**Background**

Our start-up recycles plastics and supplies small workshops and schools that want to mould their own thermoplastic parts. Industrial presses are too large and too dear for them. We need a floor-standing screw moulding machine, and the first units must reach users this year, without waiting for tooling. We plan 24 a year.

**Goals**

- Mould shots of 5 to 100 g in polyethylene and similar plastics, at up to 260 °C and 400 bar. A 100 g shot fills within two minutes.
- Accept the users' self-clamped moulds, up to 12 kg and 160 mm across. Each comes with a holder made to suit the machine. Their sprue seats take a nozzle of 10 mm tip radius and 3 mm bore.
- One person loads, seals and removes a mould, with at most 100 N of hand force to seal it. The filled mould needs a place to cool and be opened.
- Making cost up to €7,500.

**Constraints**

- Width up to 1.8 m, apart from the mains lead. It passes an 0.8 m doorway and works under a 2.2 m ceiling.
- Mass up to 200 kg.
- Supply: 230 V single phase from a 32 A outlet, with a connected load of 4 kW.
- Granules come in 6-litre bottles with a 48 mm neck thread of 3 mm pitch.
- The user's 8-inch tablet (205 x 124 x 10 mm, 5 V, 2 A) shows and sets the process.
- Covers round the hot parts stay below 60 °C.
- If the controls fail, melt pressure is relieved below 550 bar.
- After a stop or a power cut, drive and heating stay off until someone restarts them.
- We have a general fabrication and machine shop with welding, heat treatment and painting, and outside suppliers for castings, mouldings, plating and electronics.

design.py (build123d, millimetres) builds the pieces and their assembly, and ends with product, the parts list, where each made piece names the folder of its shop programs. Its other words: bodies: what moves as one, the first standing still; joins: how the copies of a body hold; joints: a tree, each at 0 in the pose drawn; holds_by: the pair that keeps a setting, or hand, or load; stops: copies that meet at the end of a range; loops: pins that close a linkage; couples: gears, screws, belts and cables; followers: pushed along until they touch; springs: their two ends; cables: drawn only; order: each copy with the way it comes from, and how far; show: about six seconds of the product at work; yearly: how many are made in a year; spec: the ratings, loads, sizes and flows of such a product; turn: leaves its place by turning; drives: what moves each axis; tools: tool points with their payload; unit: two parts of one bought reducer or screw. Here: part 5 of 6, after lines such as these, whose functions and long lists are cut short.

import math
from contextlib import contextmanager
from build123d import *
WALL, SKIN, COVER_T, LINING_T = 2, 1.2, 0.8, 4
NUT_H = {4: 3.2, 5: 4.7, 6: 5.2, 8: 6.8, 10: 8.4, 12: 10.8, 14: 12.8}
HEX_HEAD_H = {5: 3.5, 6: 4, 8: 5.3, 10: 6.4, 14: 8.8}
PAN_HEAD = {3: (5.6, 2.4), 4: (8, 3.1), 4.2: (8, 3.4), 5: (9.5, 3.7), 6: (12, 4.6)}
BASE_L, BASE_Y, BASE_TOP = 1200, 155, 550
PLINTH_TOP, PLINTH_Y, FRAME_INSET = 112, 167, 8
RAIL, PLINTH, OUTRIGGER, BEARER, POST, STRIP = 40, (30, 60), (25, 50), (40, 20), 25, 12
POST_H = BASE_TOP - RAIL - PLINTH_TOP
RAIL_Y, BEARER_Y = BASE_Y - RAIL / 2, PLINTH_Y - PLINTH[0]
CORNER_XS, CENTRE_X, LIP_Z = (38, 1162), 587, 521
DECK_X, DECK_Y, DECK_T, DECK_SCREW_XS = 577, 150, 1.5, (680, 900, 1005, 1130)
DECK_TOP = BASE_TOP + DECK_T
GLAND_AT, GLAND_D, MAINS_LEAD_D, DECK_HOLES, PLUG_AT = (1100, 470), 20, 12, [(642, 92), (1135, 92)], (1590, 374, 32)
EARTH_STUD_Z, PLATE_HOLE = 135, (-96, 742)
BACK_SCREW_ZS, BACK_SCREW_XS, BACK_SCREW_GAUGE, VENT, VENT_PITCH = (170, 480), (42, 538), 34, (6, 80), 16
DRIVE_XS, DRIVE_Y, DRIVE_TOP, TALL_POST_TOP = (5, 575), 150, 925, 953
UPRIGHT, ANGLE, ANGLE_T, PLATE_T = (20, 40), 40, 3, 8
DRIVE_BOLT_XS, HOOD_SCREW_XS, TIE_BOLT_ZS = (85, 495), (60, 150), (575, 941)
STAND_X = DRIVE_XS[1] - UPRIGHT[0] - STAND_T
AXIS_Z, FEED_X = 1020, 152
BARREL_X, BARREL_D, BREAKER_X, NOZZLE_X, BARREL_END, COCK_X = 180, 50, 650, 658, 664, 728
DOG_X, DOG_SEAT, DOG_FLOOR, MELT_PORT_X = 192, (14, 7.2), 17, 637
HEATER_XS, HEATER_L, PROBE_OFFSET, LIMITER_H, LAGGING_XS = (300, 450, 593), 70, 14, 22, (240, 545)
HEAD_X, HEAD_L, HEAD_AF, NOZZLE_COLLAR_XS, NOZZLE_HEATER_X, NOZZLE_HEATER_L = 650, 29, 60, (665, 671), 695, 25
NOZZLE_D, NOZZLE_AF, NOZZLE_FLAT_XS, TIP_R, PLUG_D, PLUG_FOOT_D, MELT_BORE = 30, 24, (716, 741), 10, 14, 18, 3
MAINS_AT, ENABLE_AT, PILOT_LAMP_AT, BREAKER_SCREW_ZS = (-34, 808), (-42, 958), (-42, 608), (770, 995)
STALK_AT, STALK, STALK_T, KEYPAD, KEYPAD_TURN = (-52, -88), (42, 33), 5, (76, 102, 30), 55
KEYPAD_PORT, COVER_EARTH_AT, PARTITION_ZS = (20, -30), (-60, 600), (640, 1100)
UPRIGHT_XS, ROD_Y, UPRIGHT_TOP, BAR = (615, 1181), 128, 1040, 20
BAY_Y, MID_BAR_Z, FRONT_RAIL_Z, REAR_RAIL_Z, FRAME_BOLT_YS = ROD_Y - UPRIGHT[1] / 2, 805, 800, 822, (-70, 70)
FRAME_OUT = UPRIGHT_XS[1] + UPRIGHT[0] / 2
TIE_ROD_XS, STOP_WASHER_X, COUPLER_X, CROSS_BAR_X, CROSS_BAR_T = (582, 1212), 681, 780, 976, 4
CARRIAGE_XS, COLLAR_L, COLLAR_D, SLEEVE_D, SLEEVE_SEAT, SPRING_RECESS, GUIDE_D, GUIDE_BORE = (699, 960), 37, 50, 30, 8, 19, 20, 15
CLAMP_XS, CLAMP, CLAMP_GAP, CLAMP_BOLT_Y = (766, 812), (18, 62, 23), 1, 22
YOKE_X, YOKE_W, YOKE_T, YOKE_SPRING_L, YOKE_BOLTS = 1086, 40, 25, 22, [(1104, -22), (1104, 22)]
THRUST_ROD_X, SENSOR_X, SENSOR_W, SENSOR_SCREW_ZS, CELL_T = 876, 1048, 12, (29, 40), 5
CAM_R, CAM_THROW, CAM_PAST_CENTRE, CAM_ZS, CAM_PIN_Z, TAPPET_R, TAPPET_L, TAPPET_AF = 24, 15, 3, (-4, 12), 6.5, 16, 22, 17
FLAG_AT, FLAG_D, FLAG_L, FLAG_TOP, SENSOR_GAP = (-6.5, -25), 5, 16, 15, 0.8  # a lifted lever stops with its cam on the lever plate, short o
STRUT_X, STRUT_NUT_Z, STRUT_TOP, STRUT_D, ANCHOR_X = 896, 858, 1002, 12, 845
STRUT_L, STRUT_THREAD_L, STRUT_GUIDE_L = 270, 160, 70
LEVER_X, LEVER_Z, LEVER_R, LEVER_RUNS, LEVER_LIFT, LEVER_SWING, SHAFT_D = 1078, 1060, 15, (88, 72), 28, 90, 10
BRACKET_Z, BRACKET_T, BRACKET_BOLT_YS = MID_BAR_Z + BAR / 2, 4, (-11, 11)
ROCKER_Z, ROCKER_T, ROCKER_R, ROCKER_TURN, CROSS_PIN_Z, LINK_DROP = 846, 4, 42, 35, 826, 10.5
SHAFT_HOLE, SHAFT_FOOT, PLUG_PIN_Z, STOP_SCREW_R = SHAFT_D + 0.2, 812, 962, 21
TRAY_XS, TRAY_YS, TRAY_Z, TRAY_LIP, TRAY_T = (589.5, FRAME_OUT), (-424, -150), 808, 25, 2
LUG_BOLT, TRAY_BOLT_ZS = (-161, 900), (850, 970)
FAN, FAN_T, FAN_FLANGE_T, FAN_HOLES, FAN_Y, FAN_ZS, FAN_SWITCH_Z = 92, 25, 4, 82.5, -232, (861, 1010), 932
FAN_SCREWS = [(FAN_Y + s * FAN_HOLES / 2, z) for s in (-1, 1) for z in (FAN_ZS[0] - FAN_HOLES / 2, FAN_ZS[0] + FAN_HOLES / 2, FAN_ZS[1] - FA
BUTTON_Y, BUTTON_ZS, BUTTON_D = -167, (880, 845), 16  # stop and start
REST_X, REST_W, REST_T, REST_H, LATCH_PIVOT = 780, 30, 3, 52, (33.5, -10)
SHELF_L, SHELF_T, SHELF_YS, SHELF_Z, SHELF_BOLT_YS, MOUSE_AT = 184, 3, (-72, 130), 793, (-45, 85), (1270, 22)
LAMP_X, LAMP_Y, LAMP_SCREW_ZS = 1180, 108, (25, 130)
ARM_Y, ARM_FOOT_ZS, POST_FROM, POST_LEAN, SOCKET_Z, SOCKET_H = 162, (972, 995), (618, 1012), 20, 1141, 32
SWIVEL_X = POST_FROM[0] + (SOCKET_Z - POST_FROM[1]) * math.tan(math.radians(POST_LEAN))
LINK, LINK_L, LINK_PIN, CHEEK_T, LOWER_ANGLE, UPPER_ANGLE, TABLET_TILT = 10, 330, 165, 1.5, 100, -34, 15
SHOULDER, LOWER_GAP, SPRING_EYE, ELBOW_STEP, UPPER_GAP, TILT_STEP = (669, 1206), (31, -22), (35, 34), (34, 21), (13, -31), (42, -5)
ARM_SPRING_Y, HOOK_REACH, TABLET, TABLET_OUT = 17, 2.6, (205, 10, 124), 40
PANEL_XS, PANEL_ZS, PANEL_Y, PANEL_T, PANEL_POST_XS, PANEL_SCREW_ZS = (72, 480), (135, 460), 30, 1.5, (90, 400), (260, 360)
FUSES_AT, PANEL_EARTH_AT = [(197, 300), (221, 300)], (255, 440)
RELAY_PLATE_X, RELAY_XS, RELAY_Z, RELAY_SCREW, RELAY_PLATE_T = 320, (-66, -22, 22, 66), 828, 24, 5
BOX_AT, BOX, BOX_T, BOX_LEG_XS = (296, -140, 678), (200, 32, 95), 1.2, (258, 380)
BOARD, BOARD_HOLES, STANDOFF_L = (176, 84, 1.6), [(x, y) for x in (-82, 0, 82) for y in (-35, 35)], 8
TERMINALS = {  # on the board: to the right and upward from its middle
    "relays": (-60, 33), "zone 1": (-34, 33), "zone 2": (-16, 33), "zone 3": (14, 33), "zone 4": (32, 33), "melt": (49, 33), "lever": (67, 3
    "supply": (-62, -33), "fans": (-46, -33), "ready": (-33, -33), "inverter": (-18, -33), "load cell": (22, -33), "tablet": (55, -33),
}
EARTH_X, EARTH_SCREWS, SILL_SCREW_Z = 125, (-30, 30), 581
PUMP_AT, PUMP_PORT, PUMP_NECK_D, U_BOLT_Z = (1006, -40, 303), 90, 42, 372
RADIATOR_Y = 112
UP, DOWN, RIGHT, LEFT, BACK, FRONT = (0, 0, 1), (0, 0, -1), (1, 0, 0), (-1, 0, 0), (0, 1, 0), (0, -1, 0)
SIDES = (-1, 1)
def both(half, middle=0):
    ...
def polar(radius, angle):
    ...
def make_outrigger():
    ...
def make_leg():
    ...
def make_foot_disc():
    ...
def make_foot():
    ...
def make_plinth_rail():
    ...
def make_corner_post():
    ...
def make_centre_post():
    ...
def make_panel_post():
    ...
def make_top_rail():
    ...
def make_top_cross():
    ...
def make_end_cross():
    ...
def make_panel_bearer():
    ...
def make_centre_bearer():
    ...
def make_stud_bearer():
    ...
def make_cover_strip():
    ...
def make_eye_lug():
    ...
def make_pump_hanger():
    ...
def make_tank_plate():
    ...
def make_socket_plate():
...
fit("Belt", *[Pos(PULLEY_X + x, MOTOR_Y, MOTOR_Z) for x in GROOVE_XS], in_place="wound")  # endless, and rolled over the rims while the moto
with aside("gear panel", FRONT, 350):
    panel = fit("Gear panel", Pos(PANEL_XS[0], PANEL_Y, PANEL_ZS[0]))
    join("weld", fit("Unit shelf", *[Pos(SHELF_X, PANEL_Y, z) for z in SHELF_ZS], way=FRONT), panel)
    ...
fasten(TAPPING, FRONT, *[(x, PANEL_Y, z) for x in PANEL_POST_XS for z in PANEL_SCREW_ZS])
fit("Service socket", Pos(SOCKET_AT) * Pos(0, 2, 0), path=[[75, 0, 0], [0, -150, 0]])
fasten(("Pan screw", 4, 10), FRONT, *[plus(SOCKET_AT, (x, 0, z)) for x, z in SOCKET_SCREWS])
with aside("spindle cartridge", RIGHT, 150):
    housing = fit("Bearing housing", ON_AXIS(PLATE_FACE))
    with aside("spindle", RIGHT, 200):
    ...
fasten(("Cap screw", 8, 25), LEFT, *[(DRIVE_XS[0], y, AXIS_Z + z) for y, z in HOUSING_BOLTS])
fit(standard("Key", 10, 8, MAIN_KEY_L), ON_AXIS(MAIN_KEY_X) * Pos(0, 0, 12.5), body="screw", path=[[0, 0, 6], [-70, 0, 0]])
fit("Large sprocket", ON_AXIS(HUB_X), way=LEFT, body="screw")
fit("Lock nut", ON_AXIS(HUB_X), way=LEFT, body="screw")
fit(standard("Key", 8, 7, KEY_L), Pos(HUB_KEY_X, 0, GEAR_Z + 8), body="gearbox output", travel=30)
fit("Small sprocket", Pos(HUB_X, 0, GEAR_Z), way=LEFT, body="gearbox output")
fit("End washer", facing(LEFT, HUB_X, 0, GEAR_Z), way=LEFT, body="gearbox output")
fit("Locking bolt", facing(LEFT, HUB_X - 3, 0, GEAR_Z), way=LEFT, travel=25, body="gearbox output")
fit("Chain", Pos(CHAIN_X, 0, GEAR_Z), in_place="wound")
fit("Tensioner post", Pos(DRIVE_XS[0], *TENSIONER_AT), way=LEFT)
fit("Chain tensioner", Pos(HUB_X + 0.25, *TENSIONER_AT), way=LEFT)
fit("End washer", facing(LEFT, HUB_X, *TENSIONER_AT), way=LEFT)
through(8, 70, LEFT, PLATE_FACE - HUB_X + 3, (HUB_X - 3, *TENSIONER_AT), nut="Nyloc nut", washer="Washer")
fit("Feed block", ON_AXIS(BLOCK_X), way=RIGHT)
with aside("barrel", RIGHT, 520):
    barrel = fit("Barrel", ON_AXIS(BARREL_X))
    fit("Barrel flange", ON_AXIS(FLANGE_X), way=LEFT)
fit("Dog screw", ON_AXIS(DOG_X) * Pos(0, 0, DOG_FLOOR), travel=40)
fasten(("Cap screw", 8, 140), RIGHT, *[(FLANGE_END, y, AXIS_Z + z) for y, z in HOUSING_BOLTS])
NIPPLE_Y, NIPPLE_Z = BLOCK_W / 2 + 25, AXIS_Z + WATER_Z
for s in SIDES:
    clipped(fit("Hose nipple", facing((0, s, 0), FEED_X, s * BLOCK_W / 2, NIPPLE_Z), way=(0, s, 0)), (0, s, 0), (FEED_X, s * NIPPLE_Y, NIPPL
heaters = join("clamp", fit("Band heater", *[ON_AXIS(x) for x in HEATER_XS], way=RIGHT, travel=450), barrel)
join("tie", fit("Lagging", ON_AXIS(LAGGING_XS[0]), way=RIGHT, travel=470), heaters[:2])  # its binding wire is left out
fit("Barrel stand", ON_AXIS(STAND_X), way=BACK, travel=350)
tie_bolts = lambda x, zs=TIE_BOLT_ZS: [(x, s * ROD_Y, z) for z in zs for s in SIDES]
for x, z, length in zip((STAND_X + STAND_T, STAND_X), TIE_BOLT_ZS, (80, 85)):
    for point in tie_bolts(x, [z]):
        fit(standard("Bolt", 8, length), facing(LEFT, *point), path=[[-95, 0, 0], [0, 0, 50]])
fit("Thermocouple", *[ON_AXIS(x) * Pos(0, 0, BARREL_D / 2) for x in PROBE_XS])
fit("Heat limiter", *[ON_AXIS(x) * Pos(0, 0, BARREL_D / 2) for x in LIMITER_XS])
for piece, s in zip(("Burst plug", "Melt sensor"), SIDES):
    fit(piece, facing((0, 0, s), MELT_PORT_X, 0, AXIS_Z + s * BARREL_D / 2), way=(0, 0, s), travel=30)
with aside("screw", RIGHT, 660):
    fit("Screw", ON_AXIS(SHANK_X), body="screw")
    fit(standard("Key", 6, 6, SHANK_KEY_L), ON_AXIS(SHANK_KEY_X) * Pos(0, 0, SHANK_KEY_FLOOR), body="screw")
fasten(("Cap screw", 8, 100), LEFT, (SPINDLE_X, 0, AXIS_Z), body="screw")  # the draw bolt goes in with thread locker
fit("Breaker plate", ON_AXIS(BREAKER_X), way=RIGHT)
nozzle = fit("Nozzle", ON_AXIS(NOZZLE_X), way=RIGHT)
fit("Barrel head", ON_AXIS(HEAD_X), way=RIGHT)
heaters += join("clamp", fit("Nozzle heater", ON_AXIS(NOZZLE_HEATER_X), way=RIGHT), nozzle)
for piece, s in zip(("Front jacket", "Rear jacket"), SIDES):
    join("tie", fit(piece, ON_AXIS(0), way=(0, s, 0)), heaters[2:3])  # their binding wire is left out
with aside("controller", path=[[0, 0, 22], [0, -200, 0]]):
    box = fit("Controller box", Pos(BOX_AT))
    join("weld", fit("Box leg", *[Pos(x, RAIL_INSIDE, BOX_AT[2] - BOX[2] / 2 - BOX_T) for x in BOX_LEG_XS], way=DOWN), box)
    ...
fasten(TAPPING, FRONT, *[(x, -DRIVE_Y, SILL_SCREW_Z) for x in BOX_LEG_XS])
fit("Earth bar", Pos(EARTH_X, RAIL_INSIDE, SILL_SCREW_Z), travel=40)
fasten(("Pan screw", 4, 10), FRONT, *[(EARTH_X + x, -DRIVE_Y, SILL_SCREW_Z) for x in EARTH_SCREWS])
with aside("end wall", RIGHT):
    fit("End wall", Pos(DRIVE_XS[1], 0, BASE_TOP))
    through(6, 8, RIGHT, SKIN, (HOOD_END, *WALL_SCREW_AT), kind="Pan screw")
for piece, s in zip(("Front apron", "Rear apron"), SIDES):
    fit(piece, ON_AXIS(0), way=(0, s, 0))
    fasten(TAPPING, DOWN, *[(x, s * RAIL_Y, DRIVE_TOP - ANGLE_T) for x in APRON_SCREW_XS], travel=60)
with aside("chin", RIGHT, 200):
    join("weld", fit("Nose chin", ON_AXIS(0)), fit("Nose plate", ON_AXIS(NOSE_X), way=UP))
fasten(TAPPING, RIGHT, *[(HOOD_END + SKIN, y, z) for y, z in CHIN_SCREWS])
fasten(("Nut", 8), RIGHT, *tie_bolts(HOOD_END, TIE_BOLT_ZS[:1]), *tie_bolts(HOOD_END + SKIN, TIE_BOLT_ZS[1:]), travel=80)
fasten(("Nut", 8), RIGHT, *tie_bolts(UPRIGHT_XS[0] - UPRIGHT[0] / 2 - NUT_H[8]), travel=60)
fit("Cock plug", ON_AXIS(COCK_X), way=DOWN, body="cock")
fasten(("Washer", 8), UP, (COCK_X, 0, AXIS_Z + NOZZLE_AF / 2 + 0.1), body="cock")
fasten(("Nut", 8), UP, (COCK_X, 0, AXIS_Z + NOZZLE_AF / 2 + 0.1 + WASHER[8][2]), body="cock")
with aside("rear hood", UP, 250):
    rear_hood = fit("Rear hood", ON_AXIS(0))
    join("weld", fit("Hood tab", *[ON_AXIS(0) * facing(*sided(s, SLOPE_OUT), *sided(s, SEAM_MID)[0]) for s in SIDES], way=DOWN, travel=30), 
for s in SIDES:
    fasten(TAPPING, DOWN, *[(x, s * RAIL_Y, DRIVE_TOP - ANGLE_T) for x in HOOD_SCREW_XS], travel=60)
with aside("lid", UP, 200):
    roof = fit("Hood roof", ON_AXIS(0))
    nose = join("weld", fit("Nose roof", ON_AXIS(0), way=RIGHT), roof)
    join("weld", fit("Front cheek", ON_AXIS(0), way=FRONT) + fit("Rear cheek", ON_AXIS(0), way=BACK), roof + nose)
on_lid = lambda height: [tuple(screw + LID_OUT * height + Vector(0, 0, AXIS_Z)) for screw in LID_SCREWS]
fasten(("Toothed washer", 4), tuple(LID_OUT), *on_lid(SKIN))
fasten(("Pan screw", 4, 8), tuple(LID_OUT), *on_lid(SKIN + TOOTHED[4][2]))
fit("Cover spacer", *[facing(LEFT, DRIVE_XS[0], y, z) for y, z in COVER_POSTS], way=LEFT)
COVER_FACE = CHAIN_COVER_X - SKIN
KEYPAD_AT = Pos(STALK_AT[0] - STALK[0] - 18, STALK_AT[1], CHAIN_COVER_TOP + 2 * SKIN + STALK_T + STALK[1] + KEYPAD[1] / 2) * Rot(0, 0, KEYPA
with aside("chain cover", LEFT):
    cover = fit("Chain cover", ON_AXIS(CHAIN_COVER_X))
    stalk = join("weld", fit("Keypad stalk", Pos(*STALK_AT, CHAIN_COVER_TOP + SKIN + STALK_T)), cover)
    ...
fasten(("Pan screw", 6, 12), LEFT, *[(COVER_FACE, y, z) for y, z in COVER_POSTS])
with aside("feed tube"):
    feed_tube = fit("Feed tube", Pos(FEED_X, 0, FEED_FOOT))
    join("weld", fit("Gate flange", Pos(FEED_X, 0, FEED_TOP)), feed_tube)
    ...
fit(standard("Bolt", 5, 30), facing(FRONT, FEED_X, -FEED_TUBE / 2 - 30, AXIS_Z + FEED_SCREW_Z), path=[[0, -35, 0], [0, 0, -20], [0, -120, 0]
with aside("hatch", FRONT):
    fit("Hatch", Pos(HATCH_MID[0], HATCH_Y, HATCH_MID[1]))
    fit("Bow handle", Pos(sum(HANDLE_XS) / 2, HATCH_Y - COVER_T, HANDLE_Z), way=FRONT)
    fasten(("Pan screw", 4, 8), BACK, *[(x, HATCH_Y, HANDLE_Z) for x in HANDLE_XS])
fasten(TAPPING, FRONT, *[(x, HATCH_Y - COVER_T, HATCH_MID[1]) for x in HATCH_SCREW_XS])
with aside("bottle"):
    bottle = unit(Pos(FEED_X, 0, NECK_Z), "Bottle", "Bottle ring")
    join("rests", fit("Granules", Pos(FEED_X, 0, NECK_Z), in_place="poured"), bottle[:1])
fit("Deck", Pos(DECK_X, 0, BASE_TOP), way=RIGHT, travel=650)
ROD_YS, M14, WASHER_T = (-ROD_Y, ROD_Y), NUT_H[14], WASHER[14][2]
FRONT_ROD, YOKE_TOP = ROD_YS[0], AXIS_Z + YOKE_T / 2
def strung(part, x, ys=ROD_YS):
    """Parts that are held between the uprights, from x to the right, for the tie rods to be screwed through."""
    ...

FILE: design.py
with aside("mould frame", RIGHT, 650):
    lefts = fit("Front left upright", Pos(UPRIGHT_XS[0], -ROD_Y, DECK_TOP)) + fit("Rear left upright", Pos(UPRIGHT_XS[0], ROD_Y, DECK_TOP))
    rights = fit("Front right upright", Pos(UPRIGHT_XS[1], -ROD_Y, DECK_TOP)) + fit("Rear right upright", Pos(UPRIGHT_XS[1], ROD_Y, DECK_TOP))
    for left, right, y in zip(lefts, rights, ROD_YS):
        sleeved([left], 8, UPRIGHT[0], LEFT, *[(UPRIGHT_XS[0], y, z) for z in TIE_BOLT_ZS])
        for post, x in zip((left, right), UPRIGHT_XS):
            sleeved([post], 14, UPRIGHT[0], LEFT, (x, y, AXIS_Z))
    sleeved(lefts[1:], 6, UPRIGHT[1], BACK, *[(UPRIGHT_XS[0], ROD_Y, z) for z in ARM_FOOT_ZS])
    sleeved(rights[:1], 6, UPRIGHT[0], RIGHT, *[(UPRIGHT_XS[1], -ROD_Y, z) for z in TRAY_BOLT_ZS])
    foot_bar = join("weld", fit("Foot bar", Pos(UPRIGHT_XS[1], 0, DECK_TOP + BAR / 2), way=RIGHT), rights)
    sleeved(foot_bar, 6, BAR, UP, *[(UPRIGHT_XS[1], y, DECK_TOP + BAR / 2) for y in FRAME_BOLT_YS])
    for x, ends, way in zip(UPRIGHT_XS, (lefts, rights), (LEFT, RIGHT)):
        middle_bar = join("weld", fit("Middle bar", Pos(x, 0, MID_BAR_Z), way=way), ends)
        sleeved(middle_bar, 6, BAR, UP, *[(x, y, MID_BAR_Z) for y in BRACKET_BOLT_YS])
        sleeved(middle_bar, 6, BAR, way, *[(x, y, MID_BAR_Z) for y in SHELF_BOLT_YS])
        pair("weld", fit("Upright cap", *[Pos(x, y, UPRIGHT_TOP) for y in ROD_YS]), ends)
    top_bar = join("weld", fit("Top bar", Pos(UPRIGHT_XS[1], 0, UPRIGHT_TOP - BAR / 2)), rights)
    front_rail = join("weld", fit("Front rail", Pos(UPRIGHT_XS[0], -ROD_Y, FRONT_RAIL_Z)), [lefts[0], rights[0]])
    RAIL_FACE = FRONT_RAIL_Z + BAR / 2
    sleeved(front_rail, 10, BEARER[1], UP, (ANCHOR_X, FRONT_ROD, FRONT_RAIL_Z))
    join("weld", fit("Strut guide", Pos(STRUT_X, FRONT_ROD, RAIL_FACE), way=DOWN, travel=40), front_rail)
    join("weld", fit("Rear rail", Pos(UPRIGHT_XS[0], BAY_Y + BAR / 2 + 4, REAR_RAIL_Z)), [lefts[1], rights[1]])
    join("weld", fit("Lamp plate", Pos(LAMP_X, LAMP_Y, UPRIGHT_TOP)), top_bar)
    join("weld", fit("Tray lug", Pos(TRAY_XS[0] - TRAY_T, LUG_BOLT[0] + 21, LUG_BOLT[1]), way=LEFT), lefts[:1])
    for piece, x, bar in (("Cock bracket", COCK_X, UPRIGHT_XS[0]), ("Lever bracket", LEVER_X, UPRIGHT_XS[1])):
        fit(piece, Pos(x, 0, BRACKET_Z))
        through(6, 30, DOWN, BAR + BRACKET_T, *[(bar, y, MID_BAR_Z - BAR / 2) for y in BRACKET_BOLT_YS])
    stop_screw = fasten(("Cap screw", 6, 12), UP, (LEVER_X + STOP_SCREW_R, 0, BRACKET_Z + BRACKET_T))
    fasten(("Nyloc nut", 6), DOWN, (LEVER_X + STOP_SCREW_R, 0, BRACKET_Z))

    # Anchor for the counter spring that comes with each mould holder, and the sprung saddle that takes the mould's weight off the front rod
    fit("Spring anchor", Pos(ANCHOR_X, FRONT_ROD, RAIL_FACE + 64))
    fasten(("Nut", 10), UP, (ANCHOR_X, FRONT_ROD, RAIL_FACE), travel=80)
    fasten(("Nut", 10), DOWN, (ANCHOR_X, FRONT_ROD, RAIL_FACE - BAR))
    fit("Strut spring", Pos(STRUT_X, FRONT_ROD, RAIL_FACE))
    with aside("strut"):
        fit("Strut", Pos(STRUT_X, FRONT_ROD, STRUT_TOP - STRUT_L))
        fasten(("Nut", 12), UP, (STRUT_X, FRONT_ROD, STRUT_NUT_Z), travel=160)
        fasten(("Washer", 12), DOWN, (STRUT_X, FRONT_ROD, STRUT_NUT_Z), travel=140)
        fit("Saddle", ON_AXIS(STRUT_X, FRONT_ROD))  # it goes on with thread locker

    with aside("carriage"):
        sleeve = fit("Sleeve", ON_AXIS(CARRIAGE_XS[0] + COLLAR_L - SLEEVE_SEAT, FRONT_ROD), body="carriage")
        for end, x, way, turn in zip(("left", "right"), CARRIAGE_XS, (LEFT, RIGHT), (Rot(), HALF_TURN)):
            with aside(end + " collar", way):
                collar = join("glue", fit("Collar", ON_AXIS(x, FRONT_ROD) * turn, body="carriage"), sleeve)
                join("press", fit("Carriage bush", ON_AXIS(x, FRONT_ROD) * turn * Pos(SPRING_RECESS, 0, 0), way=way, body="carriage"), collar)
        fit("Clamp half", *[ON_AXIS(x, FRONT_ROD) for x in CLAMP_XS], body="carriage")
        fit("Clamp half", *[ON_AXIS(x, FRONT_ROD) * Rot(180, 0, 0) for x in CLAMP_XS], way=DOWN, body="carriage")
        fit("Mould bracket", ON_AXIS(CLAMP_XS[1], FRONT_ROD) * Pos(0, 0, CLAMP[2]), body="carriage")
        for x, extra in zip(CLAMP_XS, (0, 3)):  # the halves stay apart, so that the bolts squeeze the sleeve
            through(8, 65, DOWN, 2 * CLAMP[2] + extra, *[(x, FRONT_ROD + s * CLAMP_BOLT_Y, AXIS_Z - CLAMP[2]) for s in SIDES], body="carriage", washer="Washer")
        fit("Guide tube", ON_AXIS(GUIDE_XS[0], FRONT_ROD), way=LEFT, travel=300)
        fit("Carriage spring", facing(RIGHT, GUIDE_XS[0], FRONT_ROD, AXIS_Z), way=LEFT)
    stop_washers = fit("Stop washer", ON_AXIS(STOP_WASHER_X, FRONT_ROD), ON_AXIS(GUIDE_XS[1], FRONT_ROD))
    strung(("Nut", 14), STOP_WASHER_X - M14, ROD_YS[:1])
    strung(("Nut", 14), CROSS_BAR_X - M14)

    with aside("cross bar"):
        join("weld", fit("Cross bar", ON_AXIS(CROSS_BAR_X)), fit("Guide boss", ON_AXIS(CROSS_BAR_X + CROSS_BAR_T), way=RIGHT))
        fasten(("Threaded rod", 10, 150), RIGHT, (TAPPET_TIP - TAPPET_L + 10, 0, AXIS_Z), body="thrust rod")
        fit("Thrust spring", facing(RIGHT, CROSS_BAR_X + CROSS_BAR_T + BOSS_L, 0, AXIS_Z), way=RIGHT)
        fasten(("Nut", 10), RIGHT, (THRUST_NUT_X, 0, AXIS_Z), body="thrust rod", travel=40)
        fit("Tappet", ON_AXIS(TAPPET_TIP), way=RIGHT, body="thrust rod")
        fasten(("Nut", 10), LEFT, (THRUST_ROD_X + 40 + NUT_H[10], 0, AXIS_Z), body="thrust rod", travel=50)
        fit("Thrust coupler", facing(RIGHT, THRUST_ROD_X, 0, AXIS_Z), way=LEFT, body="thrust rod")
        fit("Thrust pad", facing(LEFT, THRUST_ROD_X, 0, AXIS_Z), way=LEFT, body="thrust rod")
    strung(("Nut", 14), CROSS_BAR_X + CROSS_BAR_T)
    with aside("yoke"):
        fit("Yoke", ON_AXIS(YOKE_X))
        fit("Lever plate", Pos(LEVER_X, 0, YOKE_TOP))
        fit("Lever sensor", ON_AXIS(SENSOR_X), way=LEFT)
        fasten(("Pan screw", 4, 10), RIGHT, *[(SENSOR_X + SENSOR_W + 3, 0, AXIS_Z + z) for z in SENSOR_SCREW_ZS])
        fasten(("Cap screw", 8, 25), UP, *[(x, y, YOKE_TOP + 3) for x, y in YOKE_BOLTS])
    strung(("Nut", 14), YOKE_X - M14)
    strung(("Nut", 14), YOKE_X - 2 * M14)
    strung("Load cell", YOKE_X + YOKE_W, ROD_YS[:1])
    for k in range(2):
        strung(("Washer", 14), YOKE_X + YOKE_W + k * WASHER_T, ROD_YS[1:])
    yoke_springs = strung("Yoke spring", YOKE_X + YOKE_W + CELL_T)
    strung(("Nut", 14), YOKE_X + YOKE_W + CELL_T + YOKE_SPRING_L)
    strung(("Washer", 14), UPRIGHT_XS[0] + UPRIGHT[0] / 2)
    strung(("Nut", 14), UPRIGHT_XS[0] + UPRIGHT[0] / 2 + WASHER_T)
    strung("Rod coupler", COUPLER_X, ROD_YS[1:])
    strung(("Nut", 14), COUPLER_X + 42, ROD_YS[1:])
    fasten(("Threaded rod", 14, TIE_ROD_XS[1] - TIE_ROD_XS[0]), RIGHT, *[(TIE_ROD_XS[1], y, AXIS_Z) for y in ROD_YS])
    for x, s in zip(UPRIGHT_XS, SIDES):
        fasten(("Washer", 14), (s, 0, 0), *[(x + s * UPRIGHT[0] / 2, y, AXIS_Z) for y in ROD_YS])
        fasten(("Nut", 14), (s, 0, 0), *[(x + s * (UPRIGHT[0] / 2 + WASHER_T), y, AXIS_Z) for y in ROD_YS])
nutted("Dome nut", "Washer", 8, RIGHT, *tie_bolts(UPRIGHT_XS[0] + UPRIGHT[0] / 2))
fasten(TAPPING, UP, *[(x, s * RAIL_Y, DECK_TOP) for x in DECK_SCREW_XS for s in SIDES])
fit("Grommet", *[Pos(*hole, BASE_TOP) for hole in DECK_HOLES], travel=20)
through(6, 70, UP, BAR + DECK_T + RAIL, *[(UPRIGHT_XS[1], y, DECK_TOP + BAR) for y in FRAME_BOLT_YS])

# Lever, cock and their two links
for body, x in (("cock", COCK_X), ("lever", LEVER_X)):
    with aside(body + " rocker", travel=40):
        hub = join("weld", fit("Rocker hub", Pos(x, 0, HUB_FOOT), body=body), fit("Rocker", Pos(x, 0, ROCKER_Z) * Rot(0, 0, ROCKER_TURN), body=body))
        if body == "lever":
            join("weld", fit("Lever stop", Pos(x, 0, HUB_FOOT), way=DOWN, body=body), hub)
with aside("cam", DOWN, 60):
    cam = fit("Lever cam", ON_AXIS(LEVER_X), body="lever")
    join("press", fit("Flag pin", ON_AXIS(LEVER_X) * Pos(*FLAG_AT, FLAG_TOP), travel=20, body="lever"), cam)
cock_shaft = fit("Cock shaft", Pos(COCK_X, 0, SHAFT_FOOT), way=DOWN, travel=180, body="cock")
lever = fit("Hand lever", Pos(LEVER_X, 0, SHAFT_FOOT), travel=260, body="lever")
join("press", fasten(("Spring pin", 4, PLUG_FOOT_D), FRONT, (COCK_X, PLUG_FOOT_D / 2, PLUG_PIN_Z), body="cock") + fasten(("Spring pin", 4, 16), RIGHT, (COCK_X - 8, 0, CROSS_PIN_Z), body="cock"), cock_shaft)
join("press", fasten(("Spring pin", 4, 16), LEFT, (LEVER_X + 8, 0, CROSS_PIN_Z), body="lever") + fasten(("Spring pin", 4, 30), BACK, (LEVER_X, -23, AXIS_Z + CAM_PIN_Z), body="lever"), lever)
KNOB_WAY = (math.cos(math.radians(LEVER_LIFT)), 0, math.sin(math.radians(LEVER_LIFT)))
join("press", fit("Lever knob", facing(KNOB_WAY, LEVER_X + LEVER_TIP.X, 0, SHAFT_FOOT + LEVER_TIP.Y), way=KNOB_WAY, body="lever"), lever)
LINKS = {"front link": polar(ROCKER_R, ROCKER_TURN - 90), "rear link": polar(ROCKER_R, ROCKER_TURN + 90)}
for body, (dx, y) in LINKS.items():
    with aside(body, DOWN, 8):
        fasten(("Threaded rod", 6, LEVER_X - COCK_X + 20), RIGHT, (LEVER_X + dx + 10, y, ROCKER_Z - LINK_DROP), body=body)
        for x, way in ((COCK_X, LEFT), (LEVER_X, RIGHT)):
            fit(standard("Nut", 6), facing(way, x + dx - way[0] * (SWIVEL[1][0] / 2 + NUT_H[6]), y, ROCKER_Z - LINK_DROP), way=way, body=body)
            fit("Link swivel", Pos(x + dx, y, ROCKER_Z), way=way, body=body)
    fasten(("Pan screw", 5, 6), UP, *[(x + dx, y, ROCKER_Z + ROCKER_T + 0.2) for x in (COCK_X, LEVER_X)], body=body)

# Tray with fans, mould rest and shelf
FAN_X = TRAY_XS[1] + TRAY_T
with aside("tray", FRONT, 200):
    fit("Tray", Pos(TRAY_XS[0], TRAY_YS[1], TRAY_Z))
    for name, z in zip(("lower fan", "upper fan"), FAN_ZS):
        unit(Pos(FAN_X, FAN_Y, z), "Fan frame", ("Fan rotor", name), way=RIGHT)
    through(4, 12, LEFT, TRAY_T + FAN_FLANGE_T, *[(TRAY_XS[1], y, z) for y, z in FAN_SCREWS], kind="Pan screw")
    for piece, z in zip(("Stop button", "Start button"), BUTTON_ZS):  # they face left, over the tray, under the hand lever
        fit(piece, facing(LEFT, TRAY_XS[1], BUTTON_Y, z), way=LEFT, travel=40)
        fit("Button nut", facing(RIGHT, FAN_X, BUTTON_Y, z), way=RIGHT, travel=40)
    fit("Fan switch", Pos(FAN_X, FAN_Y, FAN_SWITCH_Z), way=RIGHT)
    fasten(("Nut", 6), LEFT, (TRAY_XS[1], FAN_Y, FAN_SWITCH_Z))
through(6, 12, RIGHT, TRAY_T + 3, (TRAY_XS[0], *LUG_BOLT))
through(6, 30, RIGHT, TRAY_T + UPRIGHT[0], *[(FAN_X, -ROD_Y, z) for z in TRAY_BOLT_ZS], washer="Toothed washer")
REST_AT = (REST_X, TRAY_YS[0] - TRAY_T - REST_T, TRAY_Z + TRAY_LIP)
LATCH_AT = plus(REST_AT, (REST_W + REST_T, *LATCH_PIVOT))
LATCH_SPRING = [plus(LATCH_AT, (REST_T + x, 0, 0)) for x in (0, SPRINGS["Latch spring"][4])]
with aside("mould rest", path=[[0, 0, 20.5], [0, -27, 0], [0, 0, 10], [0, -100, 0]]):
    join("press", fit("Mould rest", Pos(REST_AT)), fasten(("Clinch nut", 6), UP, plus(REST_AT, (*REST_CLAMP, -REST_H))))
    fasten(("Nyloc nut", 6), LEFT, plus(LATCH_AT, (-REST_T, 0, 0)))
    fasten(("Nut", 8), DOWN, plus(REST_AT, (*REST_BOLT, 0)))
    nutted("Nut", "Washer", 8, UP, plus(REST_AT, (*REST_BOLT, REST_T)))
    fasten(("Bolt", 8, 25), UP, plus(REST_AT, (*REST_BOLT, 18)))
    fit("Tray latch", Pos(LATCH_AT), way=RIGHT, body="latch")
    fit("Latch spring", facing(RIGHT, *LATCH_SPRING[0]), way=RIGHT)
    fasten(("Cap screw", 6, 50), RIGHT, LATCH_SPRING[1])
fasten(("Bolt", 6, 30), DOWN, plus(REST_AT, (*REST_CLAMP, -TRAY_LIP - TRAY_T - 30)))
shelf = fit("Mouse shelf", Pos(FRAME_OUT + SHELF_T, 0, SHELF_Z), way=RIGHT)
through(6, 30, RIGHT, SHELF_T + BAR, *[(FRAME_OUT + SHELF_T, y, MID_BAR_Z) for y in SHELF_BOLT_YS])
join("rests", fit("Mouse", Pos(*MOUSE_AT, SHELF_Z)), shelf)


# Tablet arm: two sprung parallelograms, whose lock nuts squeeze the cheeks on the links
def on_arm(pivot, y=0):
    return pivot[0], ARM_Y + y, pivot[1]


def cheek(piece, pivot, s, body):
    return fit(piece, Pos(on_arm(pivot, s * (LINK + CHEEK_T) / 2)), way=(0, s, 0), body=body)


def spring_ends(anchors, s):
    """Where a tension spring hooks on its two pins."""
    a, b = (Vector(on_arm(pivot, s * ARM_SPRING_Y)) for pivot in anchors)
    step = (b - a).normalized() * HOOK_REACH
    return a - step, b + step


with aside("arm post", BACK):
    foot = fit("Arm foot", Pos(UPRIGHT_XS[0], ROD_Y + UPRIGHT[1] / 2, ARM_FOOT_ZS[0]))
    post = join("weld", fit("Arm post", Pos(on_arm(POST_FROM)) * Rot(0, POST_LEAN, 0), way=BACK), foot)
    join("weld", fit("Arm socket", Pos(SWIVEL_X, ARM_Y, SOCKET_Z)), post)
through(6, 55, BACK, UPRIGHT[1] + 4, *[(UPRIGHT_XS[0], ROD_Y + UPRIGHT[1] / 2 + 4, z) for z in ARM_FOOT_ZS], kind="Cap screw")
CHEEK_OUT = LINK / 2 + CHEEK_T
CRADLE_AT = Pos(on_arm(plus(TILT, (7, 0)))) * Rot(-TABLET_TILT, 0, 0)
ARM_LINKS = {  # body: piece, first pivot, slope
    "lower arm": ("Sprung link", plus(SHOULDER, LOWER_GAP), LOWER_ANGLE), "lower stay": ("Arm link", SHOULDER, LOWER_ANGLE),
    "upper arm": ("Sprung link", plus(UPPER, UPPER_GAP), UPPER_ANGLE), "upper stay": ("Arm link", UPPER, UPPER_ANGLE),
}
with aside("tablet arm", UP, 60):
    pin = fit("Arm pin", Pos(SWIVEL_X, ARM_Y, SOCKET_Z + SOCKET_H), body="arm base")
    shoulder_cheeks = join("weld", [name for s in SIDES for name in cheek("Shoulder cheek", SHOULDER, s, "arm base")], pin)
    join("glue", fit("Friction sleeve", Pos(SWIVEL_X, ARM_Y, SOCKET_Z + SOCKET_H), way=DOWN, travel=20, body="arm base"), pin)
    pair("press", [name for s in SIDES for name in fasten(("Stud", 4, 22), (0, s, 0), on_arm(LOWER_SPRING[0], s * LINK / 2), body="arm base")], shoulder_cheeks)
    for body, (piece, pivot, slope) in ARM_LINKS.items():
        fit(piece, Pos(on_arm(pivot)) * Rot(0, -slope, 0), way=tuple(Vector(RIGHT).rotate(Axis.Y, -slope)), body=body)
        if piece == "Sprung link":
            anchor = plus(pivot, polar(LINK_PIN, slope))
            fasten(("Threaded rod", 4, 54), FRONT, on_arm(anchor, -27), body=body)
            for s in SIDES:
                fasten(("Nut", 4), (0, s, 0), on_arm(anchor, s * LINK / 2), body=body)
    for s in SIDES:
        cheek("Elbow cheek", ELBOW, s, "arm elbow")
    with aside("wrist", RIGHT):
        wrist_block = fit("Wrist block", Pos(on_arm(TILT)), body="arm wrist")
        join("weld", [name for s in SIDES for name in cheek("Wrist cheek", WRIST, s, "arm wrist")], wrist_block)
    for body, origin, steps in (("arm base", SHOULDER, ELBOW_PIVOTS[:2]), ("arm elbow", ELBOW, ELBOW_PIVOTS[:3]), ("arm wrist", WRIST, [(0, 0), UPPER_GAP])):
        through(4, 20, FRONT, 2 * CHEEK_OUT, *[on_arm(plus(origin, step), -CHEEK_OUT) for step in steps], body=body, kind="Pan screw", nut="Nyloc nut")
    fasten(("Threaded rod", 4, 54), FRONT, on_arm(UPPER, -27), body="arm elbow")
    for s in SIDES:
        fasten(("Nyloc nut", 4), (0, s, 0), on_arm(UPPER, s * CHEEK_OUT), body="arm elbow")
        for piece, anchors, body in (("Lower arm spring", LOWER_SPRING, "arm base"), ("Upper arm spring", UPPER_SPRING, "arm elbow")):
            start, end = spring_ends(anchors, s)
            fit(piece, facing(tuple(end - start), *start) * Rot(0, 0, 90), way=(0, s, 0), body=body)
        for anchor, body in zip(LOWER_SPRING + UPPER_SPRING, ("arm base", "lower arm", "arm elbow", "upper arm")):
            fasten(("Nyloc nut", 4), (0, s, 0), on_arm(anchor, s * (ARM_SPRING_Y + 4.6)), body=body)
    cradle = fit("Tablet cradle", CRADLE_AT, way=FRONT, body="tablet")
    fit("Pivot screw", facing(RIGHT, *on_arm(plus(TILT, (14, 0)))), way=RIGHT, travel=25, body="arm wrist")
fasten(("Nut", 5), LEFT, (SWIVEL_X - 11, ARM_Y, SOCKET_Z + SOCKET_H + SWIVEL_GROOVE_Z))
fasten(("Pan screw", 5, 12), LEFT, (SWIVEL_X - 17.1, ARM_Y, SOCKET_Z + SOCKET_H + SWIVEL_GROOVE_Z))
join("clamp", fit("Tablet", CRADLE_AT * Pos(0, -TABLET_OUT, 0), way=RIGHT, travel=200, body="tablet"), cradle)

# Lamp, end and back covers
unit(Pos(LAMP_X, LAMP_Y, UPRIGHT_TOP), "Lamp base", "Lamp neck", "Lamp shade", "Lamp bulb", way=BACK)
fasten(("Pan screw", 4, 12), LEFT, *[(LAMP_X - 3, LAMP_Y, UPRIGHT_TOP + z) for z in LAMP_SCREW_ZS])
for s in SIDES:
    inside = Pos(BASE_L / 2 + s * (BASE_L / 2 - FRAME_INSET), 0, PLINTH_TOP) * Rot(0, 0, 90 - 90 * s)
    with aside("right cover" if s > 0 else "left cover", (s, 0, 0)):
        end_cover = fit("End cover", inside * Pos(0, 0, (BASE_TOP - PLINTH_TOP) / 2))
        join("glue", fit("Cover lining", inside * HALF_TURN * Pos(0, 0, POST_H / 2), way=(-s, 0, 0)), end_cover)
    fasten(TAPPING, (s, 0, 0), *[(BASE_L / 2 + s * (BASE_L / 2 - FRAME_INSET + COVER_T), y, z) for y in both(BASE_Y - PLINTH[0] / 2) for z in BACK_SCREW_ZS])
with aside("back cover", BACK):
    fit("Base back cover", Pos(0, BASE_Y, PLINTH_TOP + STRIP))
    fit("Cable gland", facing(BACK, GLAND_AT[0], BASE_Y + COVER_T, GLAND_AT[1]), way=BACK)
    fit("Gland nut", facing(FRONT, GLAND_AT[0], BASE_Y, GLAND_AT[1]), way=FRONT)
fasten(TAPPING, BACK, *[(x, BASE_Y + COVER_T, z) for x in (*CORNER_XS, CENTRE_X) for z in BACK_SCREW_ZS])
DRIVE_BACK_AT = (DRIVE_MID, DRIVE_Y, (BASE_TOP + DRIVE_TOP) / 2)
fit("Drive back cover", Pos(DRIVE_BACK_AT), way=BACK)
fasten(("Pan screw", 3, 6), BACK, *[plus(DRIVE_BACK_AT, (x, COVER_T, z)) for x, z in DRIVE_BACK_SCREWS])


# ---------------------------------------------------------------- cables and hoses
CABLES = []
WHITE, DARK, SLATE, EARTH, RED, BLUE, HOSE = "white plastic", "black rubber", "#8d97a0 plastic", "#c9cf3a plastic", "#c8372d plastic", "#2a62c9 plastic", "#2b2f36 rubber"
BRAID, SLATE_BRAID, EARTH_BRAID = "white fibreglass fabric", "#8d97a0 fibreglass fabric", "#c9cf3a fibreglass fabric"  # for 400 C, on all that ends at the barrel


def lead(d, finish, *corners):
    """A cable laid round corners; a corner on a moving body is (body, point)."""
    bodies, points = zip(*[(c[0], Vector(c[1])) if len(c) == 2 else ("frame", Vector(c)) for c in corners])
    runs = [b - a for a, b in zip(points, points[1:])]
    ways = [run.normalized() for run in runs]
    wants = [0, *(5 * d * math.tan(math.radians(a.get_angle(b) / 2)) + d for a, b in zip(ways, ways[1:])), 0]
    shares = [min(1, 0.97 * run.length / (a + b or 1)) for run, a, b in zip(runs, wants, wants[1:])]
    reaches, path = [0, *(want * min(pair) for want, *pair in zip(wants[1:], shares, shares[1:])), 0], []
    for k, way in enumerate(ways):
        path += [[bodies[k], list(points[k] + way * reaches[k]), list(way)], [bodies[k + 1], list(points[k + 1] - way * reaches[k + 1]), list(way)]]
    CABLES.append({"d": d, "finish": finish, "through": path})


def ties(member, toward, along, *points):
    """Cable ties whose bases stick on a frame member."""
    join("glue", fit("Cable tie", *[Plane(point, x_dir=toward, z_dir=along).location for point in points], in_place="tied"), [member])


def terminal(name, shift=0):
    """From a terminal of the control board out behind its box."""
    x, y, z = plus(BOX_AT, (TERMINALS[name][0] + shift, STANDOFF_L - BOX_T + BOARD[2], TERMINALS[name][1]))
    return (x, y, z), (x, BOX_AT[1] + BOX[1] + 9, z)


def relay(zone, side, end):
    """From a screw of a heater relay out behind it: the upper two switch, the lower two are its input."""
    x, z = RELAY_PLATE_X + RELAY_XS[zone] + 14 * side, RELAY_Z + 21 * end
    return (x, RAIL_INSIDE + RELAY_PLATE_T + 27, z), (x, RAIL_INSIDE + 48, z)


# Mains
TIED_X, TIED_Y, TIED_Z, CORNER_Y = CENTRE_X + POST / 2 + 6, -BEARER_Y - 9, PLINTH_TOP + 6, PLINTH[0] - BASE_Y + 6
ties(corner_posts[0][0], FRONT, UP, *[(45, CORNER_Y, z) for z in (250, 380)])
ties(plinths[0], DOWN, RIGHT, *[(x, TIED_Y, TIED_Z) for x in (125, 190, 280, 430, 525)])
ties("Centre post-1", LEFT, UP, *[(TIED_X, TIED_Y, z) for z in (225, 360)])
fit("Mains plug", Pos(PLUG_AT))
lead(MAINS_LEAD_D, WHITE, PLUG_AT, plus(PLUG_AT, (-50, 0, 0)), (1450, 370, 6), (1300, 388, 6), (1130, 390, 6), (1100, 330, 6), (1120, 280, 95), (1207, 200, 170), (1232, 200, 300), (1195, 200, 410), (GLAND_AT[0], 270, GLAND_AT[1]),
     (GLAND_AT[0], 52, GLAND_AT[1]), (800, 118, 497), (520, 118, 497), (445, 0, 497), (445, 0, 450))
lead(7, WHITE, (445, 0, 370), (445, 0, 335), (445, -80, 335), (445, -80, 530), (120, -80, 530), (55, -100, 572), (-8, -100, 575), (-8, -125, 620), (-8, -125, 875), (-47, -125, 875), (-47, -125, 848))  # to the mains breaker
lead(8, WHITE, (-45, -125, 768), (-45, -125, PLATE_HOLE[1]), (-12, *PLATE_HOLE), (38, *PLATE_HOLE), (48, -100, 660), (95, -92, 570), (60, -100, 510), (45, CORNER_Y, 460), (45, CORNER_Y, 195), (74, -114, 195))  # to the filter
lead(8, WHITE, (110, -63, 205), (110, -30, 205), (50, -30, 205), (50, -108, 170), (66, -116, 132), (100, TIED_Y, TIED_Z), (310, TIED_Y, TIED_Z), (340, -105, 130), (445, -10, 128), (445, -10, 161))  # to the contactor
lead(8, WHITE, (445, -10, 239), (445, -10, 280), (377, -10, 280))  # to the inverter
lead(8, WHITE, (362, -115, 152), (400, TIED_Y, TIED_Z), (545, TIED_Y, TIED_Z), (568, -123, TIED_Z), (630, -123, TIED_Z), (TIED_X, TIED_Y, 200), (TIED_X, TIED_Y, 485), (649, -93, 417))  # to the motor
SOCKET_FUSE, HEATER_FUSE = ([(x, 0, z + s * 40) for s in SIDES] for x, z in FUSES_AT)
lead(5, WHITE, (197, -63, 205), (197, 0, 205), SOCKET_FUSE[0])
lead(5, WHITE, SOCKET_FUSE[1], (197, 0, 365), (197, -30, 397), (287, -30, 397), (287, -75, 440), (287, -113, 440))  # to the service socket
lead(5, WHITE, (270, -113, 455), (270, -85, 455), (222, -85, 455))  # to the power supply
lead(6, DARK, (319, -125, 437), (400, -125, 420), (433, -125, 375), (447, -125, 300), (505, -72, 160), (620, -72, 135), (900, -72, 175), (942, -100, 215), (942, -100, 258))  # to the pump
LAMP_RUN = -148, BASE_TOP - RAIL - 6
ties(top_rails[0], UP, RIGHT, *[(x, *LAMP_RUN) for x in (480, 540, 672, 768, 858, 950, 1045)])
fit("Lamp plug", facing(LAMP_PLUG_WAY, *LAMP_PLUG_AT), way=FRONT)
on_plug = lambda reach: tuple(Vector(LAMP_PLUG_AT) + Vector(LAMP_PLUG_WAY) * reach)
lead(5, SLATE, (305, -113, 457), (305, -85, 457), (340, -110, 500), on_plug(-16), on_plug(0))
lead(5, SLATE, on_plug(LAMP_PLUG_L), on_plug(LAMP_PLUG_L + 22), (458, *LAMP_RUN), (556, *LAMP_RUN), (572, -120, 500), (604, -120, 500), (640, *LAMP_RUN), (1065, *LAMP_RUN), (1139, -60, 485), (1139, 92, 485), (1139, 92, 600),
     (1165, 104, 660), (1165, 104, 975), (1200, 96, 1000), (1200, 108, 1060), (1190, 108, 1066))  # to the lamp
for s, colour, start in ((-1, RED, [(-42, -142, 998), (-42, -142, 1015), (-12, -146, 1015), (-12, -146, 700)]), (1, BLUE, [(-25, -142, 768), (-25, -142, 700)])):
    pin = PILOT_LAMP_AT[0] + s * 1.5
    lead(2, colour, *start, (pin, -112, 640), (pin, -112, PILOT_LAMP_AT[1]), (pin, -131, PILOT_LAMP_AT[1]))  # to the pilot lamp

# Stop circuit: mains breaker, enable switch, stop button, start button with the holding contact across it, contactor coil
TRAY_RUN = [(480, -110, 500), (1050, -110, 500), (1131, -60, 500), (1131, 90, 500), (1131, 90, 600), (1165, 95, 785), (1165, -100, 785)]
beside_run = lambda shift, corners=TRAY_RUN: [plus(corner, shift) for corner in corners]
lead(3, RED, (-22, -115, 768), (-22, -115, 755), (-3, -140, 755), (-3, -140, 900), (-42, -140, 900), (-42, -140, 918))
lead(4, RED, (-42, -125, 998), (-42, -125, 1025), (-10, -136, 1025), (-10, -136, 585), (-10, -20, 570), (385, -20, 570), (410, -40, 300), (432, -40, 260), (432, -40, 220))
BUTTON_TAIL = FAN_X + 13, BUTTON_Y
lead(5, DARK, (458, -40, 220), (458, -40, 260), (478, -104, 440), *beside_run((3, -3, -6))[:-1], (1168, -98, 779), (BUTTON_TAIL[0], -98, 779), (*BUTTON_TAIL, 795), (*BUTTON_TAIL, BUTTON_ZS[1] - 7))
lead(4, DARK, (*BUTTON_TAIL, BUTTON_ZS[1] + 7), (*BUTTON_TAIL, BUTTON_ZS[0] - 7))

# Earth: mains lead to the frame's rear stud and to the bar; bar to chain cover, barrel, gear panel, tray, hood with its lid, and the frame's front stud; that stud to the motor.
# The seats of all earth screws are masked in painting
on_bar = lambda x, y=-106: [(x, RAIL_INSIDE + 8, SILL_SCREW_Z + 12), (x, y, SILL_SCREW_Z + 12)]
lead(4, EARTH, (560, 122, 497), (520, 140, 440), (520, MAINS_EARTH_STUD[1], EARTH_STUD_Z), plus(MAINS_EARTH_STUD, (-HEX_HEAD_H[8], 0, 0)))
lead(4, EARTH, *on_bar(137), (137, -95, 540), (495, 95, 528), (512, 140, 440), (512, MAINS_EARTH_STUD[1], EARTH_STUD_Z), plus(MAINS_EARTH_STUD, (-HEX_HEAD_H[8], 0, 0)))
lead(3, EARTH, *on_bar(105, -115), (40, -82, 606), (-30, *COVER_EARTH_AT), (COVER_FACE + 12, *COVER_EARTH_AT))
lead(3, EARTH_BRAID, *on_bar(153, -120), (205, -100, 620), (205, -100, 870), (255, -90, 915), (255, -70, 975), (FLANGE_END + 4, -60, 988), (FLANGE_END + 4, -38.5, 988))
lead(3, EARTH, *on_bar(121), (121, -100, 530), (PANEL_EARTH_AT[0], -10, 520), (PANEL_EARTH_AT[0], -10, PANEL_EARTH_AT[1]), (PANEL_EARTH_AT[0], PANEL_Y - PAN_HEAD[4][1], PANEL_EARTH_AT[1]))
lead(3, EARTH, *on_bar(145), (145, -104, 535), *beside_run((-1, 5, -5)), (1152, -98, 825), (1152, -ROD_Y, TRAY_BOLT_ZS[0]), (FAN_X - 30, -ROD_Y, TRAY_BOLT_ZS[0]))
HOOD_EARTH = (HOOD_SCREW_XS[0], -RAIL_Y, DRIVE_TOP - ANGLE_T - PAN_HEAD[4.2][1])
lead(4, EARTH, *on_bar(97, -122), (31, -138, 593), (31, -141, 860), HOOD_EARTH)
lead(3, EARTH, *on_bar(129), (198, -100, 620), (198, -100, 870), (250, -60, 905), (250, 70, 905), (250, 70, 1050), on_lid(-30)[0], on_lid(-6.3)[0])

lead(4, EARTH, *on_bar(113), (113, -106, 545), (62, -110, 506), (53, -121, 470), (53, -121, 165), (72, -121, 122), (90, -153, 116), (520, -153, 116), plus(EARTH_STUD, (-HEX_HEAD_H[8], 0, 0)))
lead(3, EARTH, plus(EARTH_STUD, (40, 0, 0)), (640, -142, 135), (615, -135, 260), (612, -128, 400), (660, -110, 398), (725, -85, 402), (725, -50, 415), (692, -50, 415))

# Heaters: contactor, fuse, the three limiters in series, then a relay for each band
LIMITER_TOP = AXIS_Z + BARREL_D / 2 + LIMITER_H
limiter = lambda zone, side: [(LIMITER_XS[zone] + 4 * side, 0, LIMITER_TOP), (LIMITER_XS[zone] + 4 * side, 0, LIMITER_TOP + 20)]
lead(5, SLATE, (432, -10, 239), (432, -10, 262), (400, 0, 300), (400, 0, 396), (HEATER_FUSE[1][0], 0, 396), HEATER_FUSE[1])
lead(5, SLATE_BRAID, HEATER_FUSE[0], plus(HEATER_FUSE[0], (0, 0, -25)), (230, -50, 235), (232, -50, 396), (300, -60, 400), (465, -100, 470), (465, -100, 590), (440, -126, 680), (418, -126, 870), (440, -92, 915), (500, -70, 1080),
     (LIMITER_XS[2] + 4, -32, 1085), *limiter(2, 1)[::-1])
for zone in (2, 1):
    lead(4, BRAID, *limiter(zone, -1), plus(limiter(zone, -1)[1], (-25, 24, 0)), plus(limiter(zone - 1, 1)[1], (30, 24, 0)), *limiter(zone - 1, 1)[::-1])
lead(5, BRAID, *limiter(0, -1), (320, -66, 1087), (372, -92, 900), *relay(3, -1, 1)[::-1])
HEATER_ENDS = [[(x, -45, 945), (x, 0, 945), (x, 0, 968)] for x in HEATER_XS[:2]] + [[(500, -62, 974), (HEATER_XS[2], -45, 974), (HEATER_XS[2], -7, 974)]]
HEATER_ENDS += [[(500, -66, 982), (640, -50, 992), (NOZZLE_HEATER_X + 4, -48, 996), (NOZZLE_HEATER_X + 4, -6, 996)]]
PROBE_ENDS = [[(x, 0, AXIS_Z + 55), (x, 0, 1094), *[(520, -15, 1098)] * (x > STAND_X)] for x in PROBE_XS] + [[(NOZZLE_HEATER_X - 4, -6, 996), (NOZZLE_HEATER_X - 4, -48, 996), (660, -56, 996), (620, -58, 1045), (520, -40, 1090)]]
MELT_END = [(MELT_PORT_X, -5, AXIS_Z + 50), (MELT_PORT_X, -28, AXIS_Z + 50), (520, -30, 1094)]
for zone, end in enumerate(HEATER_ENDS):
    if zone:
        lead(3, RED, relay(zone, -1, 1)[0], plus(relay(zone, -1, 1)[1], (0, 10, -8)), plus(relay(zone - 1, -1, 1)[1], (0, 10, -8)), relay(zone - 1, -1, 1)[0])
    lead(4, BRAID, *relay(zone, 1, 1), plus(relay(zone, 1, 1)[1], (0, 20, 60)), *end)
    lead(3, DARK, *terminal("relays", 5 * zone - 5), (231 + 8 * zone, -99, 768 - 8 * zone), plus(relay(zone, -1, -1)[1], (0, 0, -25)), *relay(zone, -1, -1)[::-1])
for k, (name, end) in enumerate(zip(("zone 1", "zone 2", "zone 3", "zone 4", "melt"), [*PROBE_ENDS, MELT_END])):
    lane = 395 + 4 * k
    lead(3, SLATE_BRAID, *end, (lane, -66, 1095), (lane + 17, -100, 905), (lane + 17, -108, 820), (lane - 15, -104, 756 - 4 * k), plus(terminal(name)[1], (0, 0, 40 - 4 * k)), *terminal(name)[::-1])

# Low voltage
lead(5, RED, (222, -120, 480), (245, -120, 480), (234, -99, 520), *terminal("supply")[::-1])
lead(4, SLATE, *terminal("inverter"), (282, -99, 560), (335, -45, 480), (335, -45, 384))
lead(3, SLATE, *terminal("ready"), (263, -99, 555), (400, -56, 500), (420, -56, 330), (445, -40, 270), (445, -40, 220))
KEYPAD_LEAD = [tuple((KEYPAD_AT * Pos(KEYPAD_PORT[0], y, KEYPAD_PORT[1] - drop)).position) for y, drop in ((-3, 0), (24, 0), (24, 32))]
lead(4, DARK, *KEYPAD_LEAD, (STALK_AT[0], STALK_AT[1] + 20, 1165), (STALK_AT[0], STALK_AT[1] + 20, 1122), (-59, -114, 1118), (-59, -114, 580), (-20, -68, 580), (355, -68, 580), (355, -30, 450), (355, -30, 384))
lead(3, DARK, (SENSOR_X + 6, 10, AXIS_Z + 25), (SENSOR_X + 6, 50, AXIS_Z + 25), (1100, 100, 1036), (1164, 98, 1040), (1164, 112, 960), (1160, 122, 834), (680, 122, 835), (638, 100, 842), (638, 92, 600), (638, 92, 485), (505, 92, 485),
     (500, -50, 520), (380, -99, 560), (380, -99, 690), *terminal("lever", 2.5)[::-1])
FAN_SWITCH_TAIL = FAN_X + 18
FAN_RUN = [*terminal("fans", -2.5), (250, -99, 520), *TRAY_RUN, (1200, -100, 785), (1200, -146, 860), (1200, -150, 905)]
CELL_X = YOKE_X + YOKE_W + CELL_T / 2
lead(3, SLATE, *terminal("load cell"), (318, -99, 535), *beside_run((3, 5, 5))[:-1], (1166, -92, 790), (1166, -102, 830), (1166, -128, 960), (CELL_X + 8, -ROD_Y, 995), (CELL_X, -ROD_Y, AXIS_Z - YOKE_T / 2))
lead(2, RED, *FAN_RUN, (1225, FAN_Y, FAN_SWITCH_Z - 4), (FAN_SWITCH_TAIL, FAN_Y, FAN_SWITCH_Z - 4))
for z, s in zip(FAN_ZS, SIDES):
    lead(2, RED, (FAN_SWITCH_TAIL, FAN_Y, FAN_SWITCH_Z + 4), (1222, FAN_Y, FAN_SWITCH_Z + 4), (1216, FAN_Y, FAN_SWITCH_Z + 4 + s * 22), (FAN_X + 12, FAN_Y, z - s * FAN / 2))
    lead(2, DARK, *terminal("fans", 2.5), *beside_run((0, 2.2 * s, 2.2 * s), FAN_RUN[2:]), (FAN_X + 12, -185, FAN_SWITCH_Z), (FAN_X + 12, FAN_Y + 16, FAN_SWITCH_Z + s * 12), (FAN_X + 12, FAN_Y + 4, z - s * FAN / 2))
along = lambda pivot, slope, share: on_arm(plus(pivot, polar(LINK_L * share, slope)), -8)
on_tablet = lambda x, z: ("tablet", tuple((CRADLE_AT * Pos(x - TABLET[0] / 2, -TABLET_OUT - TABLET[1] / 2, z)).position))
lead(4, DARK, *terminal("tablet"), (346, -99, 540), (508, -58, 512), (513, 84, 478), (646, 84, 478), (646, 92, 520), (646, 92, 600), (630, 154, 700), (636, 158, 1000), (682, 160, 1120), (700, 135, 1165),
     ("lower stay", on_arm(plus(SHOULDER, (-14, 70)), -10)), ("lower stay", along(SHOULDER, LOWER_ANGLE, 0.72)), ("arm elbow", on_arm(plus(ELBOW, (75, -45)), -32)),
     ("upper arm", on_arm(plus(UPPER, UPPER_GAP, polar(0.68 * LINK_L, UPPER_ANGLE)), -30)), on_tablet(-45, -10), on_tablet(-30, -45), on_tablet(0, -45))

# Water with rust inhibitor: pump, feed block, radiator, tank. The hose to the radiator runs down behind the gear panel
lead(14, HOSE, PUMP_OUTLET, (PUMP_AT[0], 25, 427), (990, 102, 460), (270, 102, 460), (270, 100, NIPPLE_Z), (FEED_X, 128, NIPPLE_Z), (FEED_X, NIPPLE_Y, NIPPLE_Z))
lead(14, HOSE, (FEED_X, -NIPPLE_Y, NIPPLE_Z), (FEED_X, -132, NIPPLE_Z), (200, -110, 1092), (215, 60, 1092), (300, 100, 1040), (300, 100, 620), (330, 82, 500), (330, 82, 400), (625, RADIATOR_Y, 400), RADIATOR_PORTS[0])
lead(14, HOSE, RADIATOR_PORTS[1], (822, RADIATOR_Y, 375), (905, 85, 345), (925, 38, 320), TANK_RETURN)

# Front covers, once all is wired
fit("Base front cover", Pos(0, -BASE_Y - COVER_T, PLINTH_TOP + STRIP), way=FRONT)
fasten(TAPPING, FRONT, *[(x, -BASE_Y - COVER_T, z) for x in (*CORNER_XS, CENTRE_X) for z in BACK_SCREW_ZS])
DRIVE_FRONT_AT = (DRIVE_MID, -DRIVE_Y - COVER_T, DRIVE_BACK_AT[2])
fit("Drive front cover", Pos(DRIVE_FRONT_AT), way=FRONT)
fasten(("Pan screw", 3, 6), FRONT, *[plus(DRIVE_FRONT_AT, (x, 0, z)) for x, z in DRIVE_BACK_SCREWS])


def copies(piece, shape):
    return [place * shape for place in PLACES[piece]]


if __name__ == "__main__":
    assembly = Compound(children=[
        *copies("Outrigger", make_outrigger()),  # Outrigger
        *copies("Leg", make_leg()),  # Leg
        *copies("Foot disc", make_foot_disc()),  # Foot disc
        *copies("Foot", make_foot()),  # Foot
        *copies("Plinth rail", make_plinth_rail()),  # Plinth rail
        *copies("Corner post", make_corner_post()),  # Corner post
        *copies("Centre post", make_centre_post()),  # Centre post
        *copies("Panel post", make_panel_post()),  # Panel post
        *copies("Top rail", make_top_rail()),  # Top rail
        *copies("Top cross", make_top_cross()),  # Top cross
        *copies("End cross", make_end_cross()),  # End cross
        *copies("Panel bearer", make_panel_bearer()),  # Panel bearer
        *copies("Centre bearer", make_centre_bearer()),  # Centre bearer
        *copies("Stud bearer", make_stud_bearer()),  # Stud bearer
        *copies("Cover strip", make_cover_strip()),  # Cover strip
        *copies("Eye lug", make_eye_lug()),  # Eye lug
        *copies("Pump hanger", make_pump_hanger()),  # Pump hanger
        *copies("Tank plate", make_tank_plate()),  # Tank plate
        *copies("Socket plate", make_socket_plate()),  # Socket plate
        *copies("Deck", make_deck()),  # Deck
        *copies("Grommet", make_grommet()),  # Grommet
        *copies("Small grommet", make_small_grommet()),  # Small grommet
        *copies("Plate grommet", make_plate_grommet()),  # Plate grommet
        *copies("End cover", make_end_cover()),  # End cover
        *copies("Cover lining", make_cover_lining()),  # Cover lining
        *copies("Base back cover", make_base_back_cover()),  # Base back cover
        *copies("Base front cover", make_base_front_cover()),  # Base front cover
        *copies("Front sill", make_front_sill()),  # Front sill
        *copies("Rear sill", make_rear_sill()),  # Rear sill
        *copies("Drive rail", make_drive_rail()),  # Drive rail
        *copies("Short post", make_short_post()),  # Short post
        *copies("Tall post", make_tall_post()),  # Tall post
        *copies("Gearbox bearer", make_gearbox_bearer()),  # Gearbox bearer
        *copies("Bearing plate", make_bearing_plate()),  # Bearing plate
        *copies("Barrel stand", make_barrel_stand()),  # Barrel stand
        *copies("End wall", make_end_wall()),  # End wall
        *copies("Drip pan", make_drip_pan()),  # Drip pan
        *copies("Drive back cover", make_drive_back_cover()),  # Drive back cover
        *copies("Drive front cover", make_drive_front_cover()),  # Drive front cover
        *copies("Rear hood", make_rear_hood()),  # Rear hood
        *copies("Hood roof", make_hood_roof()),  # Hood roof
        *copies("Hood tab", make_hood_tab()),  # Hood tab
        *copies("Nose roof", make_nose_roof()),  # Nose roof
        *copies("Nose chin", make_nose_chin()),  # Nose chin
        *copies("Front cheek", make_front_cheek()),  # Front cheek
        *copies("Rear cheek", make_rear_cheek()),  # Rear cheek
        *copies("Front apron", make_front_apron()),  # Front apron
        *copies("Rear apron", make_rear_apron()),  # Rear apron
        *copies("Nose plate", make_nose_plate()),  # Nose plate
        *copies("Hatch", make_hatch()),  # Hatch
        *copies("Bow handle", make_bow_handle()),  # Bow handle
        *copies("Chain cover", make_chain_cover()),  # Chain cover
        *copies("Breaker keeper", make_breaker_keeper()),  # Breaker keeper
        *copies("Keypad stalk", make_keypad_stalk()),  # Keypad stalk
        *copies("Keypad case", make_keypad_case()),  # Keypad case
        *copies("Motor stator", make_motor_stator()),  # Motor stator
        *copies("Motor cowl", make_motor_cowl()),  # Motor cowl
        *copies("Motor rotor", make_motor_rotor()),  # Motor rotor
        *copies("Motor rail", make_motor_rail()),  # Motor rail
        *copies("Eye bolt", make_eye_bolt()),  # Eye bolt
        *copies("Motor pulley", make_motor_pulley()),  # Motor pulley
        *copies("Gearbox pulley", make_gearbox_pulley()),  # Gearbox pulley
        *copies("Belt", make_belt()),  # Belt
        *copies("Gearbox case", make_gearbox_case()),  # Gearbox case
        *copies("Gearbox boot", make_gearbox_boot()),  # Gearbox boot
        *copies("Gearbox input", make_gearbox_input()),  # Gearbox input
        *copies("Gearbox output", make_gearbox_output()),  # Gearbox output
